We supply police forces, prisons and security firms, and want our own pair of chain-linked handcuffs with one key in the box.
Our customers buy against the metallic handcuff standard, which fixes several figures below.

1. Volume is 100,000 pairs a year. Aim for a works cost of 14 dollars a pair, key included.
2. The inside perimeter must be at least 200 mm on the first locking position and at most 165 mm on the last, with at least 18 positions.
3. An officer must be able to close a cuff by pressing it on a wrist with one hand. A cuff pushed shut while empty must be ready again without a key.
4. Once fitted, it must be possible to stop a cuff tightening further. This must not come on through handling or in a pouch.
5. A closed cuff must hold 2,200 N along the chain, and 2,200 N pulling it apart across the wrist, on every position.
6. A blade forced into a closed cuff and twisted with 23 N m must not free the wrist.
7. Stretched out, the pair may be 240 mm long at most, with the lock cases at least 45 mm apart. The chain must not wind up.
8. To suit belt pouches, a lock case may be 12 mm thick at most, over everything standing on it. The pair may weigh 325 g.
9. It must work with the common handcuff key: hollow barrel 3 to 3.5 mm outside with a 2 mm bore; bit 1 mm thick, reaching 3 to 3.75 mm from the barrel's axis; plain pin at the other end, 1.3 mm thick and 3.5 mm long.
10. It will meet sweat, rain and the standard's salt spray.
11. The maker is a metal goods firm with machining, presses, welding, heat treatment, grinding and assembly. It buys in castings, forgings, powder-metal parts, wire goods, plastics, fasteners and plating as needed.

# The design

**What 2,200 N does to a closed cuff**

Two pulls matter. Along the chain, every piece between the cases sees the full 2,200 N. Across the wrist, the pull acts about 32 mm from the pivot, while the lock holds at a radius of about 66 mm. The lock therefore takes 2,200 × 32.3 / 66 = 1,075 N and the pivot the other 1,125 N. The bending moment at the widest part of the cuff is 1,125 N × 32.3 mm = 36 N m, on the moving bow and on the fixed arm alike.

**A bow that swings right through**

A bow that closes against a stop is simple, but after an accidental closing it needs a key. I let the toothed bow pass between two cheek plates and out the other side. An empty cuff then runs past its last tooth and comes round to the start. This fixes the layout: two parallel arms with a gap, the bow between them, and the lock outside the sweep of the teeth.

**Plates, not a solid case**

The case could be two pocketed halves. At 400,000 halves a year, even two minutes of milling each makes 13,000 machine hours, which the cost aim won't carry. I use two stamped plates riveted over a 4.2 mm spacer. Each plate is lock cheek and arm in one.

The plates are 2 mm C45. The two arms, 9.5 mm wide, see about 620 MPa, so they must be hardened. At 1.5 mm the stress would be over 800 MPa. At 3 mm the four plates would add about 65 g to a 290 g pair and break the 325 g limit.

There is a right and a left cuff. Apart from the round key post, everything between the plates is symmetrical about its mid-plane, so only the plates are handed.

**Teeth that pull the pawl in**

The bow is 42CrMo4 at 44 HRC, 4 mm thick and 9.6 mm wide, and sees about 630 MPa. It has 20 teeth at 2.2 degrees, or 2.57 mm. A 3.5 mm pitch would leave only 14 on the same arc. The two places next to the nose stay plain. With teeth there, a bow could catch so far open that its back stands 7.9 mm beyond the pivot, and the pair would be 241 mm long, 1 mm over the limit. The steep flanks are undercut by 0.2 degrees over 1.7 mm of depth, about 7.6 degrees, so an opening pull draws the pawl into mesh. The heel's tooth has the same undercut, because it holds the last position alone.

The pawl has three teeth and sits about 1.2 mm in mesh after rounding. It works in tension on a hardened pin. The pin's two 2 mm ends share 1,075 N, or 170 MPa in shear.

Under load the bow would spring away from the pawl. Half-sheared pegs on the plates run in a 3 mm groove on each side of it. The pair near the entry loses the groove on the tightest positions, so the rear plate has two more pegs beside the pawl.

**Finding a 4.2 mm gap**

The bow has 0.2 mm of end play. Across its 12.6 mm boss, that lets the nose wander about 1.1 mm to either side. The nose is a wedge of 18 degrees a face, which finds the gap from about 1.5 mm off.

**Stopping the cuff from tightening**

A push button on the case edge would be quick, but a pouch can press it. I use a sliding bolt behind a slot, set by the pin on the key. Unset, a notch in the bolt stands over a lug on the pawl. After 3 mm of travel a solid land stands there instead, with 0.35 mm of clearance. The teeth cannot leave a 1.2 mm mesh, so the bow is held both ways.

One hairpin spring does two jobs: it presses the pawl into the teeth, and its hump holds the bolt in either place. The key fits over a post. Turned one way it pushes the bolt back; turned the other way it lifts the pawl.

**A swivel wider than its gap**

Each cuff needs a swivel so that the chain does not wind up. Its 4 mm neck fits between the plates and sees 2,200 / 12.6 = 175 MPa. The head is 7.8 mm across. Housed wholly between the plates it would need an 8 mm gap and a case 14 mm thick over the rivets. Windows in both plates take it instead.

Two links join the swivels. One would leave the cases 36.5 mm apart; three would make the pair 254 mm long. Two give 52.8 mm and 238 mm.

**The pivot against a twisting blade**

Prying the cheeks apart pulls on the pivot rivet's heads. Each end fills a 90 degree countersink under its dome, so the head does not rely on a thin dome alone. I estimate 3.6 kN at most on a shank good for about 4.4 kN.

**Making 100,000 pairs**

- Plates are pierced and blanked from coil. Holes finer than the sheet is thick are drilled or broached.
- The spacer is blanked, then its cavity and notch are broached. It is hardened to 36 HRC.
- The bow is blanked, grooved and broached in stacks. Its faces are ground after hardening, since strip as rolled could bind in the gap.
- The pawl is blanked and broached from 3.8 mm strip. Its 0.4 mm of end play absorbs the strip's scatter without grinding.
- The bolt is sintered: over its recesses the bar is narrower than it is thick, which blanks badly.
- Swivels and key are metal injection moulded, for their round forms.
- Rivets, pins and posts are cold headed; links are bent and butt welded.

Outside pieces are nickel plated before assembly, so no plating bath stays in the lock. Pawl, bolt and spring are blackened and oiled.

**Bought parts**

Strip, wire and the plating come from outside, as do the springs and the headed, sintered and moulded pieces. Nothing is a catalogue part.

**Order of assembly**

1. Close and weld the links through each other and the swivels, then harden and plate the chain.
2. Push the case rivets up through the rear plate, stake the key post into it, and stand the pawl pin and pivot rivet in it.
3. Lay in spacer, bow, pawl and bolt, then squeeze in the spring and oil.
4. Lay a swivel in its notch, add the front plate and head the rivets.
5. Build the second lock the same way, lay the free swivel in its notch and close it.

**Check against the brief**

- Cost: not costed; quotes and work times must be added up against the 14 dollars before tools are ordered. Stamped plates, shared inner pieces and the sintered bolt serve it.
- Perimeter: estimated at 213 and 159 mm, to be gauged on samples. Positions: met, 20 teeth for the 18 asked.
- Ready again without a key: met by the swing-through bow. One-hand closing: not shown, the force to push the bow past the pawl has yet to be measured.
- Stop against tightening: met only until a hard blow frees the set bolt. Not coming on by itself: missed. The bolt lies inside the case, away from fingers, but only a detent holds it off, so a hard knock could set it, and a drop from about 0.3 m is enough.
- 2,200 N both ways: not shown yet. The sums cover arms, bow, pawl pin and neck. Still to be worked out are the links, the cuff's bending under the chain pull, and the guide pegs with the groove wall they bear on, only 0.4 mm thick at the tooth roots. Then to be tested on every position.
- 23 N m twist: to be tested.
- Length: met, 239 mm with both bows on the very first position, where their backs stand beyond the pivots: 225.3 + 2 × 6.7 = 238.7 mm. It is 238 mm over the pivot bosses.
- Case spacing: met, 52.8 mm against at least 45. Free turning: met, each 4 mm neck turns in a 4.2 mm gap.
- Case thickness: met, 10.2 mm over the rivets against 12. Mass: met, about 290 g against 325.
- Common key: met. The keyhole is 4.2 mm, with a slot reaching 4.1 mm. The slot's own end is round, so at 3.9 mm a square-ended bit would pass only up to about 3.6 mm, short of the 3.75 mm asked. At 4.1 mm it passes up to about 3.8 mm.
- Salt spray: to be tested.

Three weak spots remain. The bolt is held by a detent, not a catch, so a hard blow along it, like a dead stop from about 0.3 m, can clear it. The same blow the other way can free a set bolt and let the cuff tighten on a wrist. The bolt needs a catch that blocks it at both ends of its travel until the key releases it, and its hold must be drop-tested. Its room in the lock and its release by the common key are still to be shown, since the pin works at one end of the bolt and the bit at the other. The model below still lacks this catch, and no tools should be ordered until it is in. The detent also needs a firm spring: about 4 N at rest but 7 N with the pawl fully lifted, which the key must overcome. And the swivel's neck, limited by the gap, begins to bend at about 1,000 N square to its axis. Whether a sideways wrench can break it is still to be worked out; if it can, neck and gap must grow.

design.py (build123d, millimetres) builds the pieces and their assembly, and ends with product, the parts list, where each made piece names the folder of its shop programs. Its other words: bodies: what moves as one, the first standing still; joins: how the copies of a body hold; joints: a tree, each at 0 in the pose drawn; stops: copies that meet at the end of a range; followers: pushed along until they touch; springs: their two ends; order: each copy with the way it comes from, and how far; show: about six seconds of the product at work; slack: loose by nature, but captive; along: threaded on before the wire is fixed; beside: lies by the product; bends: pressed aside as the other moves; yearly: how many are made in a year; spec: the ratings, loads, sizes and flows of such a product; turn: leaves its place by turning.

FILE: design.py
"""Chain-linked swing-through handcuffs with a slot-set double lock: a right and a left cuff."""
from math import cos, radians, sin, tan

from build123d import *


# A cuff's frame: origin on the bow's pivot, midway between the plates; +y to the swivel, +x to where the bow enters.
PLATE_T, GAP, BOW_T = 2, 4.2, 4  # plate, spacer, and the bow between the plates
FACE = GAP / 2 + PLATE_T
END_R, STEP_R = 0.5, 0.3  # rounded ends and steps of the small pieces

# Plates
ARM_R, ARM_W, ARM_LEAN, BOSS_R = 27, 9.5, 13.5, 6.5
THROAT_R, CASE_R = BOSS_R + 2 * ARM_R, 86.2  # the case lies between two arcs about the pivot
CASE_HALF, CASE_TAPER = 26.8, 7.5  # half width at the throat, slope of the sides
CORNER_R, ENTRY_R, SHOULDER_R, BLEND_R = 6.5, 4.3, 10, 7
EDGE_R = 0.45  # no rounder than die roll and tumbling leave it
INNER_EDGE_R = 0.3  # tumbled off the burr side, where the bow enters
RIVETS = [(-22.6, 67.3), (-10.5, 81), (10.5, 81), (22.6, 67.3)]
WINDOW_Y, WINDOW_L, WINDOW_W, WINDOW_R = 81.8, 8.8, 2.7, 0.6
SLOT, SLOT_L, SLOT_W = (-14.6, 75.8), 7.3, 2.8
POST, KEYHOLE_D, WARD_W, WARD_L, WARD_R = (17.2, 71.8), 4.2, 1.3, 4.1, 1  # takes the common handcuff key, barrel 3 to 3.5
GUIDE_R, GUIDE_D, FRONT_GUIDES = 63.3, 2.4, (16,)  # the pegs' places, in degrees from +y
REAR_GUIDES = (*FRONT_GUIDES, 2.5, -2.5)  # two more, just past the pawl, keep the bow in mesh up to its last notch
GUIDE_H = 0.8  # the half-sheared peg inside, and the depth of its pit outside

# Rivets and pins
RIVET_D, RIVET_HEAD, HEAD_H, HEAD_RIM = 2.6, 4.6, 1, 0.2
PIVOT_HEAD = 5.6
PIVOT_D, PIVOT_BORE, PLAY = 3.6, 5, 0.16
SINK_D = 4.8  # a 90 degree countersink under each dome: the head that fills it holds when the arms are prised apart
PIN, PIN_D = (-13.7, 68.7), 2.1
PIN_BORE, PIN_PLAY = 2.6, 0.1
POST_D, POST_H = 1.8, 5.6
POST_TAIL, POST_COLLAR, POST_COLLAR_H = 2.4, 3.4, 0.6

# Bow
BOW_R, BOW_W, BOW_BOSS_R, BOW_EDGE_R, TAIL_R = 26, 9.6, 6.3, 1, 110
HEEL, HEEL_R, RELIEF, RELIEF_R = 24.2, 62.8, 53, 2.5  # the last tooth, in degrees from +y, and the hollow under it
TEETH, PITCH, UNDERCUT = 20, 2.2, 0.2  # degrees about the pivot
PLAIN = 2  # places next to the nose without a tooth: caught there, the bows would make the pair too long
TIP_R, ROOT_R, TOOTH_R = 66.9, 65.2, 0.2
TAIL_ANGLE, NOSE_R = -14, 4.5
NOSE_ANGLE, NOSE_T, NOSE_SLOPE = -26, 0.6, 18  # the nose is a wedge that finds the gap between the plates
GROOVE_W, GROOVE_H = 3, 1

# Lock
CLEAR_R, CAVITY_X, BACK_Y, CHAMBER_R = 67.3, -18.3, 78.3, 3.9  # the spacer's cavity
HORN_X, LEDGE_X, LEDGE_Y, INSIDE_R = -28, 12.5, POST[1] - CHAMBER_R, 0.4
PAWL_T = 3.8  # 9 gauge strip: the thickest pawl still swings free beside the thinnest spacer
PAWL_TEETH, PAWL_FIRST, BACKLASH, TOE = 3, 2 * PITCH, 0.15, 10.3  # degrees about the pivot
DROP, LIFT = -0.65, 5.5  # the pawl's swing from full mesh: down to the ledge, up to the bolt
HUB_R, CROWN_R, CROWN_SPAN = 2.8, 4.8, (10, -37)  # the pawl's hub, whose crown guides the bolt
SEAT_X, SEAT_Y, SEAT_H, MESH_PLAY = -9.9, 70.6, 2.7, 0.12  # the spring lies between the hub and the lug
LUG_X, LUG_W, LUG_Y = 9.5, 2, 73.45
PAWL_NOSE = [(13.4, LEDGE_Y + 0.3), (13.4, 69.1), (15.3, 70.2), (15.3, 71)]  # a shoulder over the ledge, a nose for the key
BOLT_L, BOLT_H, BOLT_PLAY, STROKE = 31, 4.5, 0.05, 3
BOLT_T = 3.8  # as pressed, the thickest bolt still slides beside the thinnest spacer
BOLT_AT, STOP_Y = Vector(-16, BACK_Y), 76.7  # unset, the bolt's end lies under the slot, against a step of the spacer
WAIST, GATE = (-13, 6.2, 2), (8.4, 11.9, 2)  # from, to, depth: the bolt's room for the spring and the lug
KEYWAY = (GATE[1], BOLT_AT.X + BOLT_L, 0.25)  # and for the key's barrel
SPRING_AT, DETENT = Vector(LUG_X - 0.2, SEAT_Y), Vector(3, BACK_Y - BOLT_H + WAIST[2])  # the spring's foot and hump
RIDGE_W, RIDGE_SLOPE = 1.5, 45  # the bolt's ridge must pass over the hump, to set it or to free it
STRIP_T, STRIP_W, LEGS, PRELOAD = 0.35, 3.8, (17.4, 8.35, 0.76, 0.8), 12  # the hairpin spring
BEND_R, SPRING_TURNS = 4 * STRIP_T, (-179, 46, -94)  # its loop and its hump

# Chain
EYE_Y, EYE_D, EYE_BORE, EYE_T, EYE_EDGE_R = 93.7, 11.6, 5.2, 3.5, 1.55
COLLAR_D, COLLAR_H, KNOB_Y, KNOB_D, KNOB_L = 8.2, 1.1, 82, 7.8, 2.2
FLARE = [(COLLAR_H, COLLAR_D, COLLAR_D), (2.2, 8.1, 5.3), (4, 9, 3)]  # height, width, thickness: from collar to eye
NECK_D, NECK_R, NOTCH_W, END_PLAY = 4, 0.2, 4.5, 0.35
WIRE_D, LINK_L, LINK_W, WELD_D, WELD_L = 3.4, 23.1, 12.9, 3.8, 3.4

# Standard handcuff key
BARREL_D, BARREL_BORE, BARREL_DEPTH, BIT_R, BIT_T, BIT_L = 3.4, 2, 5.5, 3.55, 1, 2.5
GRIP_AT, GRIP_D, GRIP_BORE, GRIP_T, TIP_D, TIP_L = 23, 12, 7, 2, 1.3, 3.5


def polar(radius, angle):
    """A point at an angle from +y toward +x."""
    return Vector(radius * sin(radians(angle)), radius * cos(radians(angle)))


def round_corners(sketch, radius, *places):
    fillet([sketch.vertices().sort_by_distance(Vector(place))[0] for place in places], radius)


def cheek_outline():
    """Lock case, arm and pivot boss."""
    centre = polar(BOSS_R + ARM_R, -ARM_LEAN)
    low, high = (CASE_HALF - (y - THROAT_R) * tan(radians(CASE_TAPER)) for y in (0, CASE_R))
    with BuildSketch() as case:
        Circle(CASE_R)
        Circle(THROAT_R, mode=Mode.SUBTRACT)
        Polygon((-low, 0), (low, 0), (high, CASE_R + 1), (-high, CASE_R + 1), align=None, mode=Mode.INTERSECT)
    with BuildSketch() as cheek:
        with Locations(centre):
            Circle(ARM_R + ARM_W)
        split(bisect_by=Plane.YZ.rotated((0, 0, ARM_LEAN)), keep=Keep.BOTTOM)
        Circle(BOSS_R)
        add(case)
        with Locations(centre):
            Circle(ARM_R, mode=Mode.SUBTRACT)
        round_corners(cheek, CORNER_R, (-CASE_HALF, CASE_R), (CASE_HALF, CASE_R))
        round_corners(cheek, ENTRY_R, (CASE_HALF, THROAT_R))
        round_corners(cheek, SHOULDER_R, (-CASE_HALF, CLEAR_R))
        round_corners(cheek, BLEND_R, (-BOSS_R, -BOSS_R))
    return cheek.sketch


def keyhole():
    with BuildSketch() as hole:
        with Locations(POST):
            Circle(KEYHOLE_D / 2)
            SlotOverall(WARD_L, WARD_W, rotation=-90, align=(Align.MIN, Align.CENTER))
        round_corners(hole, WARD_R, *[Vector(POST) + (x, -KEYHOLE_D / 2) for x in (-WARD_W / 2, WARD_W / 2)])
    return hole.sketch


def guides(front):
    return [polar(GUIDE_R, angle) for angle in (FRONT_GUIDES if front else REAR_GUIDES)]


def cheek_plate(front, side):
    """A cheek plate with its inner face on z = 0 and its outer face toward side."""
    with BuildPart() as plate:
        extrude(cheek_outline(), PLATE_T, dir=(0, 0, 1))
        fillet(plate.faces().sort_by(Axis.Z)[-1].edges(), EDGE_R)
        fillet(plate.faces().sort_by(Axis.Z)[0].edges(), INNER_EDGE_R)
        with Locations((0, 0, PLATE_T)):
            CounterSinkHole(PIVOT_D / 2, SINK_D / 2, counter_sink_angle=90)
        with BuildSketch():
            with Locations(RIVETS):
                Circle(RIVET_D / 2)
            with Locations(PIN):
                Circle(PIN_D / 2)
            with Locations((0, WINDOW_Y)):
                RectangleRounded(WINDOW_L, WINDOW_W, WINDOW_R)
            if front:
                add(keyhole())
                with Locations(SLOT):
                    SlotOverall(SLOT_L, SLOT_W)
            else:
                with Locations(POST):
                    Circle(POST_TAIL / 2)
        extrude(amount=PLATE_T, mode=Mode.SUBTRACT)
        with Locations(guides(front)):
            Cylinder(GUIDE_D / 2, 2 * GUIDE_H)
            with Locations((0, 0, PLATE_T)):
                Cylinder(GUIDE_D / 2, 2 * GUIDE_H, mode=Mode.SUBTRACT)
    return plate.part if side > 0 else mirror(plate.part, Plane.XY)


def make_right_front_plate():
    return cheek_plate(True, 1)


def make_right_rear_plate():
    return cheek_plate(False, -1)


def make_left_front_plate():
    return cheek_plate(True, -1)


def make_left_rear_plate():
    return cheek_plate(False, 1)


def spacer_outline():
    """The case beyond the sweep of the bow's teeth."""
    with BuildSketch() as wall:
        add(cheek_outline())
        Circle(CLEAR_R, mode=Mode.SUBTRACT)
        split(bisect_by=Plane.YZ.offset(HORN_X))
        round_corners(wall, INSIDE_R, (HORN_X, THROAT_R), (CASE_HALF, THROAT_R))
    return wall.sketch


def make_spacer():
    """The case's wall: cavity, stops for the bolt, key chamber, ledge for the pawl and a notch for the swivel."""
    stop = BOLT_AT.X + BOLT_L + STROKE
    step = [BOLT_AT, (BOLT_AT.X, STOP_Y), (CAVITY_X, STOP_Y)]
    with BuildPart() as spacer:
        with BuildSketch() as wall:
            add(spacer_outline())
            Polygon((CAVITY_X, THROAT_R), (LEDGE_X, THROAT_R), (LEDGE_X, LEDGE_Y), (POST[0], LEDGE_Y), (stop, POST[1]),
                    (stop, BACK_Y), *step, align=None, mode=Mode.SUBTRACT)
            with Locations(POST):
                Circle(CHAMBER_R, mode=Mode.SUBTRACT)
            with Locations((0, WINDOW_Y)):
                RectangleRounded(WINDOW_L, WINDOW_W, WINDOW_R, mode=Mode.SUBTRACT)
                Rectangle(NOTCH_W, CASE_R, align=(Align.CENTER, Align.MIN), mode=Mode.SUBTRACT)
            round_corners(wall, INSIDE_R, step[0], step[2], (stop, BACK_Y), (CAVITY_X, THROAT_R), (LEDGE_X, THROAT_R))
            round_corners(wall, STEP_R, *[(x, y) for x in (-NOTCH_W / 2, NOTCH_W / 2) for y in (WINDOW_Y + WINDOW_W / 2, CASE_R)])
            with Locations(RIVETS):
                Circle(RIVET_D / 2, mode=Mode.SUBTRACT)
        extrude(amount=GAP / 2, both=True)
    return spacer.part


def ratchet(first, count, rise=0):
    """Tip and root of each steep flank, from the angle first toward the heel."""
    return [point for k in range(count)
            for point in (polar(TIP_R + rise, first + k * PITCH), polar(ROOT_R + rise, first + k * PITCH - UNDERCUT))]


def bow_outline():
    centre = Vector(0, BOW_BOSS_R + BOW_R)
    crown = centre + (0, BOW_R)
    tail = crown - (0, TAIL_R) + polar(TAIL_R, TAIL_ANGLE)
    first = HEEL - (TEETH - 1) * PITCH
    teeth = [polar(ROOT_R, first - (PLAIN + 1) * PITCH), polar(ROOT_R, first - PITCH), *ratchet(first, TEETH)]  # the heel's tooth is undercut too: it alone holds the last notch
    heel, relief = polar(HEEL_R, HEEL), centre + polar(BOW_R + BOW_W, RELIEF)
    with BuildSketch() as bow:
        with BuildLine():
            Polyline(*teeth, heel)
            RadiusArc(heel, relief, -RELIEF_R)
            RadiusArc(relief, (0, BOW_BOSS_R - BOW_W), BOW_R + BOW_W)
            Line((0, BOW_BOSS_R - BOW_W), (0, BOW_BOSS_R))
            CenterArc(centre, BOW_R, -90, 180)
            RadiusArc(crown, tail, -TAIL_R)
            RadiusArc(tail, teeth[0], NOSE_R)
        make_face()
        Circle(BOW_BOSS_R)
        round_corners(bow, TOOTH_R, *teeth[1:])
        round_corners(bow, BLEND_R, (BOW_BOSS_R, -BOW_BOSS_R))
    return bow.sketch


def nose_plane():
    """At the bow's foremost point: x runs back along the bow, y across its thickness."""
    return Plane(polar(GUIDE_R, NOSE_ANGLE), x_dir=polar(1, NOSE_ANGLE + 90), z_dir=polar(-1, NOSE_ANGLE))


def make_bow():
    with BuildPart() as bow:
        extrude(bow_outline(), BOW_T / 2, both=True)
        fillet([e for e in bow.edges().filter_by(GeomType.CIRCLE) if e.radius > NOSE_R + 1], BOW_EDGE_R)
        Hole(PIVOT_BORE / 2)
        with BuildSketch(Plane.XY.offset(BOW_T / 2), Plane.XY.offset(-BOW_T / 2)):  # grooves for the guide pegs
            Circle(GUIDE_R + GROOVE_W / 2)
            Circle(GUIDE_R - GROOVE_W / 2, mode=Mode.SUBTRACT)
        extrude(amount=GROOVE_H, both=True, mode=Mode.SUBTRACT)
        with BuildSketch(nose_plane()):
            Polygon((0, NOSE_T / 2), (BOW_T / 2 / tan(radians(NOSE_SLOPE)), (NOSE_T + BOW_T) / 2), (0, BOW_T), align=None)
            mirror(about=Plane.XZ)
        extrude(amount=BOW_W, both=True, mode=Mode.SUBTRACT)
    return bow.part


def make_pawl():
    """Drawn in the cuff's frame, then moved onto its pin."""
    pin = Vector(PIN)
    teeth = ratchet(PAWL_FIRST + BACKLASH, PAWL_TEETH, MESH_PLAY)
    toe = polar(TIP_R - 0.2, TOE)
    throat = (toe.X, PAWL_NOSE[0][1])
    lug = [(LUG_X + LUG_W, PAWL_NOSE[-1][1]), (LUG_X + LUG_W, LUG_Y), (LUG_X, LUG_Y), (LUG_X, SEAT_Y)]
    seat = [(SEAT_X, SEAT_Y), (SEAT_X, SEAT_Y + SEAT_H)]
    crown = [pin + polar(CROWN_R, angle) for angle in CROWN_SPAN]
    belly = pin - pin.normalized() * HUB_R
    with BuildPart() as pawl:
        with BuildSketch(Pos(-pin)) as lever:
            with BuildLine():
                Polyline(*teeth, toe, throat, *PAWL_NOSE, *lug, *seat, crown[0])
                RadiusArc(*crown, -CROWN_R)
                Line(crown[1], pin - (HUB_R, 0))
                RadiusArc(pin - (HUB_R, 0), belly, -HUB_R)
                RadiusArc(belly, teeth[0], TIP_R)
            make_face()
            round_corners(lever, TOOTH_R, *teeth[1:], toe, throat, lug[-1])
            round_corners(lever, STEP_R, *PAWL_NOSE)
            round_corners(lever, INSIDE_R, teeth[0], *lug[:3], *seat, crown[1])
        extrude(amount=PAWL_T / 2, both=True)
        Hole(PIN_BORE / 2)
    return pawl.part


def make_bolt():
    """The double-lock bolt, unset. The slot bares only its plain end, which a tip can push but not pull back."""
    under, ridge = BACK_Y - BOLT_H, DETENT - (STROKE / 2, 0)
    with BuildPart() as bolt:
        with BuildSketch(Pos(-BOLT_AT)) as bar:
            with Locations((BOLT_AT.X, under)):
                Rectangle(BOLT_L, BOLT_H - BOLT_PLAY, align=Align.MIN)
            for start, end, depth in (WAIST, GATE, KEYWAY):
                with Locations((start, under)):
                    Rectangle(end - start, depth, align=Align.MIN, mode=Mode.SUBTRACT)
            with Locations(ridge):
                Triangle(a=RIDGE_W, B=RIDGE_SLOPE, C=RIDGE_SLOPE, align=(Align.CENTER, Align.MIN), rotation=180)
            round_corners(bar, TOOTH_R, ridge - (0, RIDGE_W / 2))
            fillet(bar.vertices().filter_by_position(Axis.Y, BACK_Y - 1, BACK_Y), END_R)
            round_corners(bar, STEP_R, *[(x, under + y) for *span, depth in (WAIST, GATE) for x in span for y in (0, depth)])
        extrude(amount=BOLT_T / 2, both=True)
    return bolt.part


def spring_path():
    """The hairpin's middle line from the tip of its lower leg: a leg, the loop, a leg, the hump."""
    with BuildLine() as path:
        leg = Line((0, STRIP_T / 2), (-LEGS[0], STRIP_T / 2))
        for turn, length in zip(SPRING_TURNS, LEGS[1:]):
            bend = JernArc(leg @ 1, leg % 1, BEND_R + STRIP_T / 2, turn)
            leg = Line(bend @ 1, bend @ 1 + (bend % 1) * length)
    return path.wire()


def make_spring():
    with BuildPart() as spring:
        with BuildSketch(Plane.YZ):
            Rectangle(STRIP_T, STRIP_W, align=(Align.MIN, Align.CENTER))
        sweep(path=spring_path())
    return spring.part


def domed_rivet(shank, head):
    """As set: it fills its holes and has a low dome on each plate."""
    with BuildPart() as rivet:
        with BuildSketch(Plane.XZ):
            with BuildLine():
                side = Polyline((0, FACE + HEAD_H), (0, 0), (shank / 2, 0), (shank / 2, FACE), (head / 2, FACE), (head / 2, FACE + HEAD_RIM))
                TangentArc(side @ 0, side @ 1, tangent=(1, 0))
            make_face()
            mirror(about=Plane.XZ)
        revolve()
    return rivet.part


def make_case_rivet():
    return domed_rivet(RIVET_D, RIVET_HEAD)


def make_pivot_rivet():
    with BuildPart() as rivet:
        add(domed_rivet(PIVOT_D, PIVOT_HEAD))
        Cylinder((PIVOT_BORE - PLAY) / 2, GAP)  # the journal's shoulders keep the arms off the bow
        with Locations((0, 0, FACE), Location((0, 0, -FACE), (180, 0, 0))):
            Cone(PIVOT_D / 2, SINK_D / 2, (SINK_D - PIVOT_D) / 2, align=(Align.CENTER, Align.CENTER, Align.MAX))
    return rivet.part


def make_pawl_pin():
    with BuildPart() as pin:
        Cylinder((PIN_D - PIN_PLAY) / 2, 2 * FACE)
        fillet(pin.edges().filter_by(GeomType.CIRCLE), END_R)
        Cylinder((PIN_BORE - PLAY) / 2, BOW_T)  # captive between the plates
    return pin.part


def make_key_post():
    """Stands on the rear plate's inner face, z = 0."""
    with BuildPart() as post:
        with BuildSketch(Plane.XZ) as half:
            Rectangle(POST_D / 2, POST_H, align=Align.MIN)
            Rectangle(POST_COLLAR / 2, POST_COLLAR_H, align=Align.MIN)
            Rectangle(POST_TAIL / 2, PLATE_T, align=(Align.MIN, Align.MAX))
            with Locations((0, -PLATE_T)):  # staked end
                Rectangle(POST_COLLAR / 2, POST_COLLAR_H, align=(Align.MIN, Align.MAX))
            round_corners(half, END_R, (POST_D / 2, POST_H), (POST_COLLAR / 2, -PLATE_T - POST_COLLAR_H))
        revolve()
    return post.part


def make_swivel():
    """Origin in the eye, shank along -y; the knob is trapped behind the spacer's notch and shows in the windows."""
    collar, knob = CASE_R + END_PLAY - EYE_Y, KNOB_Y - EYE_Y
    with BuildPart() as eye:
        Cylinder(EYE_D / 2, EYE_T)
        Hole(EYE_BORE / 2)
        fillet(eye.edges().filter_by(GeomType.CIRCLE), EYE_EDGE_R)
    with BuildPart() as swivel:
        for height, width, thickness in FLARE:
            with BuildSketch(Plane.XZ.offset(-collar - height)):
                Ellipse(width / 2, thickness / 2)
        loft()
        with BuildSketch() as half:
            with Locations((0, collar)):
                Rectangle(COLLAR_D / 2, COLLAR_H, align=Align.MIN)
                Rectangle(NECK_D / 2, collar - knob, align=(Align.MIN, Align.MAX))
            with Locations((0, knob)):
                Rectangle(KNOB_D / 2, KNOB_L, align=(Align.MIN, Align.CENTER))
            round_corners(half, END_R, (KNOB_D / 2, knob - KNOB_L / 2), (KNOB_D / 2, knob + KNOB_L / 2), (COLLAR_D / 2, collar), (NECK_D / 2, collar))
            round_corners(half, NECK_R, (NECK_D / 2, knob + KNOB_L / 2))
        revolve(axis=Axis.Y)
        add(eye)
    return swivel.part


def make_link():
    """Long axis x; the butt weld lies on the +y side."""
    with BuildPart() as link:
        with BuildSketch(mode=Mode.PRIVATE) as middle:
            SlotOverall(LINK_L - WIRE_D, LINK_W - WIRE_D)
        seam = Plane((0, (LINK_W - WIRE_D) / 2, 0), z_dir=(1, 0, 0))
        with BuildSketch(seam):
            Circle(WIRE_D / 2)
        sweep(path=middle.wire())
        with BuildSketch(Pos(seam.origin)):
            Trapezoid(WELD_L, WELD_D / 2, 70, align=(Align.CENTER, Align.MIN))
        revolve(axis=Axis(seam.origin, seam.z_dir))
    return link.part


def make_key():
    """Barrel along +x from its mouth, bit toward +y; the tip sets the double lock"""
    with BuildPart() as key:
        with BuildSketch():
            with Locations((GRIP_AT, 0)):
                Circle(GRIP_D / 2)
                Circle(GRIP_BORE / 2, mode=Mode.SUBTRACT)
        extrude(amount=GRIP_T / 2, both=True)
        fillet(key.edges().filter_by(GeomType.CIRCLE), END_R)
        with BuildSketch(Plane.YZ):
            SlotOverall(BIT_R, BIT_T, align=(Align.MIN, Align.CENTER))
        extrude(amount=BIT_L)
        with BuildSketch() as half:
            Rectangle(GRIP_AT - GRIP_BORE / 2 - END_R, BARREL_D / 2, align=Align.MIN)
            round_corners(half, GRIP_T / 2, (GRIP_AT, BARREL_D))
            with Locations((GRIP_AT + GRIP_D / 2 - 1, 0)):
                Rectangle(TIP_L + 1, TIP_D / 2, align=Align.MIN)
        revolve(axis=Axis.X)
        with BuildSketch(Plane.YZ):
            Circle(BARREL_BORE / 2)
        extrude(amount=BARREL_DEPTH, mode=Mode.SUBTRACT)
    return key.part


def pose(x, y, z, turn, pitch, roll=0):
    return Pos(x, y, z) * Rot(Z=turn) * Rot(Y=pitch) * Rot(X=roll)


LEFT, RIGHT = pose(0, 0, FACE + HEAD_H, -48.1, 180), pose(46.3, -33.3, 9.77, -34.1, 13.05, 0.35)
CUFFS = (LEFT, RIGHT)
BOWS = (LEFT * Rot(Z=PITCH), RIGHT)
SWIVELS = (LEFT * Pos(Y=EYE_Y) * Rot(Y=45.6), RIGHT * Pos(Y=EYE_Y) * Rot(Y=-22.5))
LINKS = (pose(78, 60.3, 5.2, -38.2, -14.3, -24), pose(90.6, 50.6, 8.6, -37.7, -9.5, -101.6))
KEY = pose(80, 43, BARREL_D / 2, -70, 0)

if __name__ == "__main__":
    spacer, bow, pawl, bolt, spring = make_spacer(), make_bow(), make_pawl(), make_bolt(), make_spring()
    rivet, pivot, pin, post = make_case_rivet(), make_pivot_rivet(), make_pawl_pin(), make_key_post()
    swivel, link = make_swivel(), make_link()
    keyhole_up = (LEFT * Rot(Y=180), RIGHT)
    assembly = Compound(children=[
        LEFT * Pos(Z=GAP / 2) * make_left_rear_plate(),  # Left rear plate-1
        LEFT * Pos(Z=-GAP / 2) * make_left_front_plate(),  # Left front plate-1
        RIGHT * Pos(Z=-GAP / 2) * make_right_rear_plate(),  # Right rear plate-1
        RIGHT * Pos(Z=GAP / 2) * make_right_front_plate(),  # Right front plate-1
        *[cuff * spacer for cuff in CUFFS],  # Spacer
        *[cuff * Pos(x, y) * rivet for cuff in keyhole_up for x, y in RIVETS],  # Case rivet
        *[cuff * pivot for cuff in CUFFS],  # Pivot rivet
        *[cuff * Pos(PIN) * pin for cuff in CUFFS],  # Pawl pin
        LEFT * Pos(*POST, GAP / 2) * Rot(Y=180) * post,  # Key post-1
        RIGHT * Pos(*POST, -GAP / 2) * post,  # Key post-2
        *[place * bow for place in BOWS],  # Bow
        *[cuff * Pos(PIN) * pawl for cuff in CUFFS],  # Pawl
        *[cuff * Pos(BOLT_AT) * bolt for cuff in CUFFS],  # Bolt
        *[cuff * Pos(SPRING_AT) * spring for cuff in CUFFS],  # Spring
        *[place * swivel for place in SWIVELS],  # Swivel
        *[place * link for place in LINKS],  # Link
        KEY * make_key(),  # Key-1
    ])


def at(frame, *point):
    return list((frame * Pos(*point)).position)


def way(frame, *vector):
    return list((frame * Pos(*vector)).position - frame.position)


def case(side, n):
    """The copies that the rivets hold together; the pawl pin is only captive, and free to turn"""
    return [f"{side} rear plate-1", f"{side} front plate-1", f"Spacer-{n}", f"Pivot rivet-{n}", f"Pawl pin-{n}", f"Key post-{n}", *rivets(n)]


def rivets(n):
    return [f"Case rivet-{len(RIVETS) * (n - 1) + k + 1}" for k in range(len(RIVETS))]


def lock_joints(side, n, cuff):
    frame, axis = f"{side} case", way(cuff, 0, 0, 1)
    return [
        # The bow turns all round the closing way only, with its bolt unset; it opens while the key lifts the pawl
        {"name": f"{side} bow", "type": "hinge", "on": frame, "moves": f"{side} bow", "at": at(cuff, 0, 0), "axis": axis,
         "after": {"Left swivel": RAISE}, "holds_by": [f"Pawl-{n}", f"Bow-{n}"]},
        # The key's bit lifts the pawl in a quarter turn; a set bolt cuts this range to under 1 degree
        {"name": f"{side} pawl", "type": "hinge", "on": frame, "moves": f"{side} pawl", "at": at(cuff, *PIN), "axis": axis, "range": [DROP, LIFT]},
        # The key's tip sets the bolt through the slot, and its bit, turned away from the pawl, pushes it back
        {"name": f"{side} bolt", "type": "slide", "on": frame, "moves": f"{side} bolt", "at": at(cuff, *BOLT_AT), "axis": way(cuff, 1, 0, 0),
         "range": [0, STROKE], "holds_by": [f"Spring-{n}", f"Bolt-{n}"]}]


def lock_steps(side, n, up):
    down = [-v for v in up]
    inside = ["Key post", "Pawl pin", "Pivot rivet", "Spacer", "Bow", "Pawl", "Bolt", "Spring"]
    return [{"put": [f"{side} rear plate-1"]}, {"put": rivets(n), "from": down, "travel": 15},
            *[{"put": [f"{piece}-{n}"], "from": up, "travel": 15} for piece in inside]]


def made(folder, material, finish="nickel", **more):
    return {"folder": folder, "material": material, "finish": finish, **more}


SIDES = (("Left", 1, LEFT), ("Right", 2, RIGHT))
UP, TILTED_UP, RAISE = [0, 0, 1], way(RIGHT, 0, 0, 1), -25
SPREAD = {"after": {"Right eye.turn": 90}, "lifted": True}
REACH, PROOF_LOAD = (LINK_L - WIRE_D) / 2, 2200
product = {
    "name": "Chain-linked handcuffs",
    "yearly": 100000,
    "pieces": {
        "Left rear plate": made("left_rear_plate", "steel C45"),
        "Left front plate": made("left_front_plate", "steel C45"),
        "Right rear plate": made("right_rear_plate", "steel C45"),
        "Right front plate": made("right_front_plate", "steel C45"),
        "Spacer": made("spacer", "steel C45"),
        "Case rivet": made("case_rivet", "cold-heading steel C10C", set=True),
        "Pivot rivet": made("pivot_rivet", "cold-heading steel C10C", set=True),
        "Pawl pin": made("pawl_pin", "alloy steel 42CrMo4"),
        "Key post": made("key_post", "bolt steel 23MnB4", set=True),
        "Bow": made("bow", "alloy steel 42CrMo4"),
        "Pawl": made("pawl", "alloy steel 42CrMo4", "blackened steel"),
        "Bolt": made("bolt", "sintered steel", "blackened steel"),
        "Spring": made("spring", "spring steel", "blackened steel", flexible=True),
        "Swivel": made("swivel", "alloy steel 42CrMo4"),
        "Link": made("link", "bolt steel 23MnB4"),
        "Key": made("key", "alloy steel 42CrMo4"),
    },
    "bodies": {
        **{f"{side} case": case(side, n) for side, n, _ in SIDES},
        **{f"{side} {piece.lower()}": [f"{piece}-{n}"] for side, n, _ in SIDES for piece in ("Bow", "Bolt", "Swivel", "Link")},
        **{f"{side} pawl": [f"Pawl-{n}", f"Spring-{n}"] for side, n, _ in SIDES},
    },
    "joins": [
        *[[rivet, f"{side} front plate-1", "stake"] for side, n, _ in SIDES for rivet in (*rivets(n), f"Pivot rivet-{n}")],
        *[[f"{piece}-{n}", f"{side} rear plate-1", "stake"] for side, n, _ in SIDES for piece in ("Pivot rivet", "Key post")],
    ],
    "joints": [
        {"name": "Left swivel", "type": "hinge", "on": "Left case", "moves": "Left swivel", "at": at(LEFT, 0, CASE_R),
         "axis": way(LEFT, 0, 1, 0), **SPREAD},
        # Eyes and links are rings through rings, which also slide in each other
        {"name": "Left eye", "type": "ball", "on": "Left swivel", "moves": "Left link", "at": at(SWIVELS[0], 0, 0),
         "axis": way(SWIVELS[0], 0, 0, -1), "slack": True},
        {"name": "Links", "type": "ball", "on": "Left link", "moves": "Right link", "at": at(LINKS[1], -REACH, 0),
         "axis": way(LINKS[1], 1, 0, 0), "slack": True},
        {"name": "Right eye", "type": "ball", "on": "Right link", "moves": "Right swivel", "at": at(SWIVELS[1], 0, 0),
         "axis": way(SWIVELS[1], 0, 0, 1), "slack": True},
        {"name": "Right swivel", "type": "hinge", "on": "Right swivel", "moves": "Right case", "at": at(RIGHT, 0, CASE_R),
         "axis": way(RIGHT, 0, 1, 0), **SPREAD},
        *[joint for side in SIDES for joint in lock_joints(*side)],
    ],
    "stops": [{"joint": f"{side} {piece.lower()}", "at": end, "between": [f"{piece}-{n}", f"{other}-{n}"]} for side, n, _ in SIDES
              for piece, end, other in (("Pawl", DROP, "Spacer"), ("Pawl", LIFT, "Bolt"), ("Bolt", 0, "Spacer"), ("Bolt", STROKE, "Spacer"))],
    "followers": [{"joint": f"{side} pawl", "between": [f"Pawl-{n}", f"Bow-{n}"], "toward": -1} for side, n, _ in SIDES],
    # The spring's hump presses on the bolt, which slides over it and bears on the case
    "springs": [{"copy": f"Spring-{n}", "from": [f"{side} pawl", at(cuff, *SPRING_AT)], "to": [f"{side} case", at(cuff, *DETENT)]}
                for side, n, cuff in SIDES],
    "bends": [[f"Spring-{n}", f"Bolt-{n}"] for _, n, _ in SIDES],
    "order": [
        # Each link is bent shut through its eye and the other link, then welded; the chain is hardened and plated as one.
        {"group": "chain", "steps": [{"put": ["Link-1"]}, {"put": ["Swivel-1"], "along": "Link-1"},
                                     {"put": ["Link-2"], "along": "Link-1"}, {"put": ["Swivel-2"], "along": "Link-2"}]},
        *lock_steps("Left", 1, UP),
        {"put": ["@chain"], "from": UP, "travel": 20},
        {"put": ["Left front plate-1"], "from": UP, "travel": 15},
        {"group": "right lock", "steps": lock_steps("Right", 2, TILTED_UP)},
        # The lock stays in its fixture, and the free swivel is laid in its notch as the first one was
        {"put": ["@right lock"], "turn": {"at": at(RIGHT, -10.5, 0, 1), "axis": way(RIGHT, 0, 1, 0), "angle": 40},
         "path": [way(RIGHT, 7, -7.5, -3.5), [0, -15, 60]]},
        {"put": ["Right front plate-1"], "from": TILTED_UP, "travel": 15},
        {"put": ["Key-1"], "from": [0, 0, -1], "travel": 15},
    ],
    "show": [
        {"move": {"Left swivel": RAISE / 2}, "seconds": 0.5},
        {"move": {"Right eye.turn": 90}, "seconds": 1},
        {"move": {"Left swivel": 0, "Right swivel": -22}, "seconds": 0.5},
        {"move": {"Left bow": 360 - 16 * PITCH, "Right bow": 360 - 16 * PITCH}, "seconds": 2},
        {"move": {"Left bow": 360, "Right bow": 360}, "seconds": 1.5, "steady": True},
        {"move": {"Left bolt": STROKE, "Right bolt": STROKE}, "seconds": 0.6},
    ],
    "beside": ["Key-1"],
    "spec": {"grams": 290, "loads": [
        {"on": "Swivel-1", "newtons": PROOF_LOAD, "way": way(LEFT, 0, 1, 0), "at": at(LEFT, 0, EYE_Y)},
        {"on": "Bow-1", "newtons": PROOF_LOAD, "way": way(LEFT, 1, 0, 0), "at": at(LEFT, BOW_R, BOW_BOSS_R + BOW_R)}]},
}
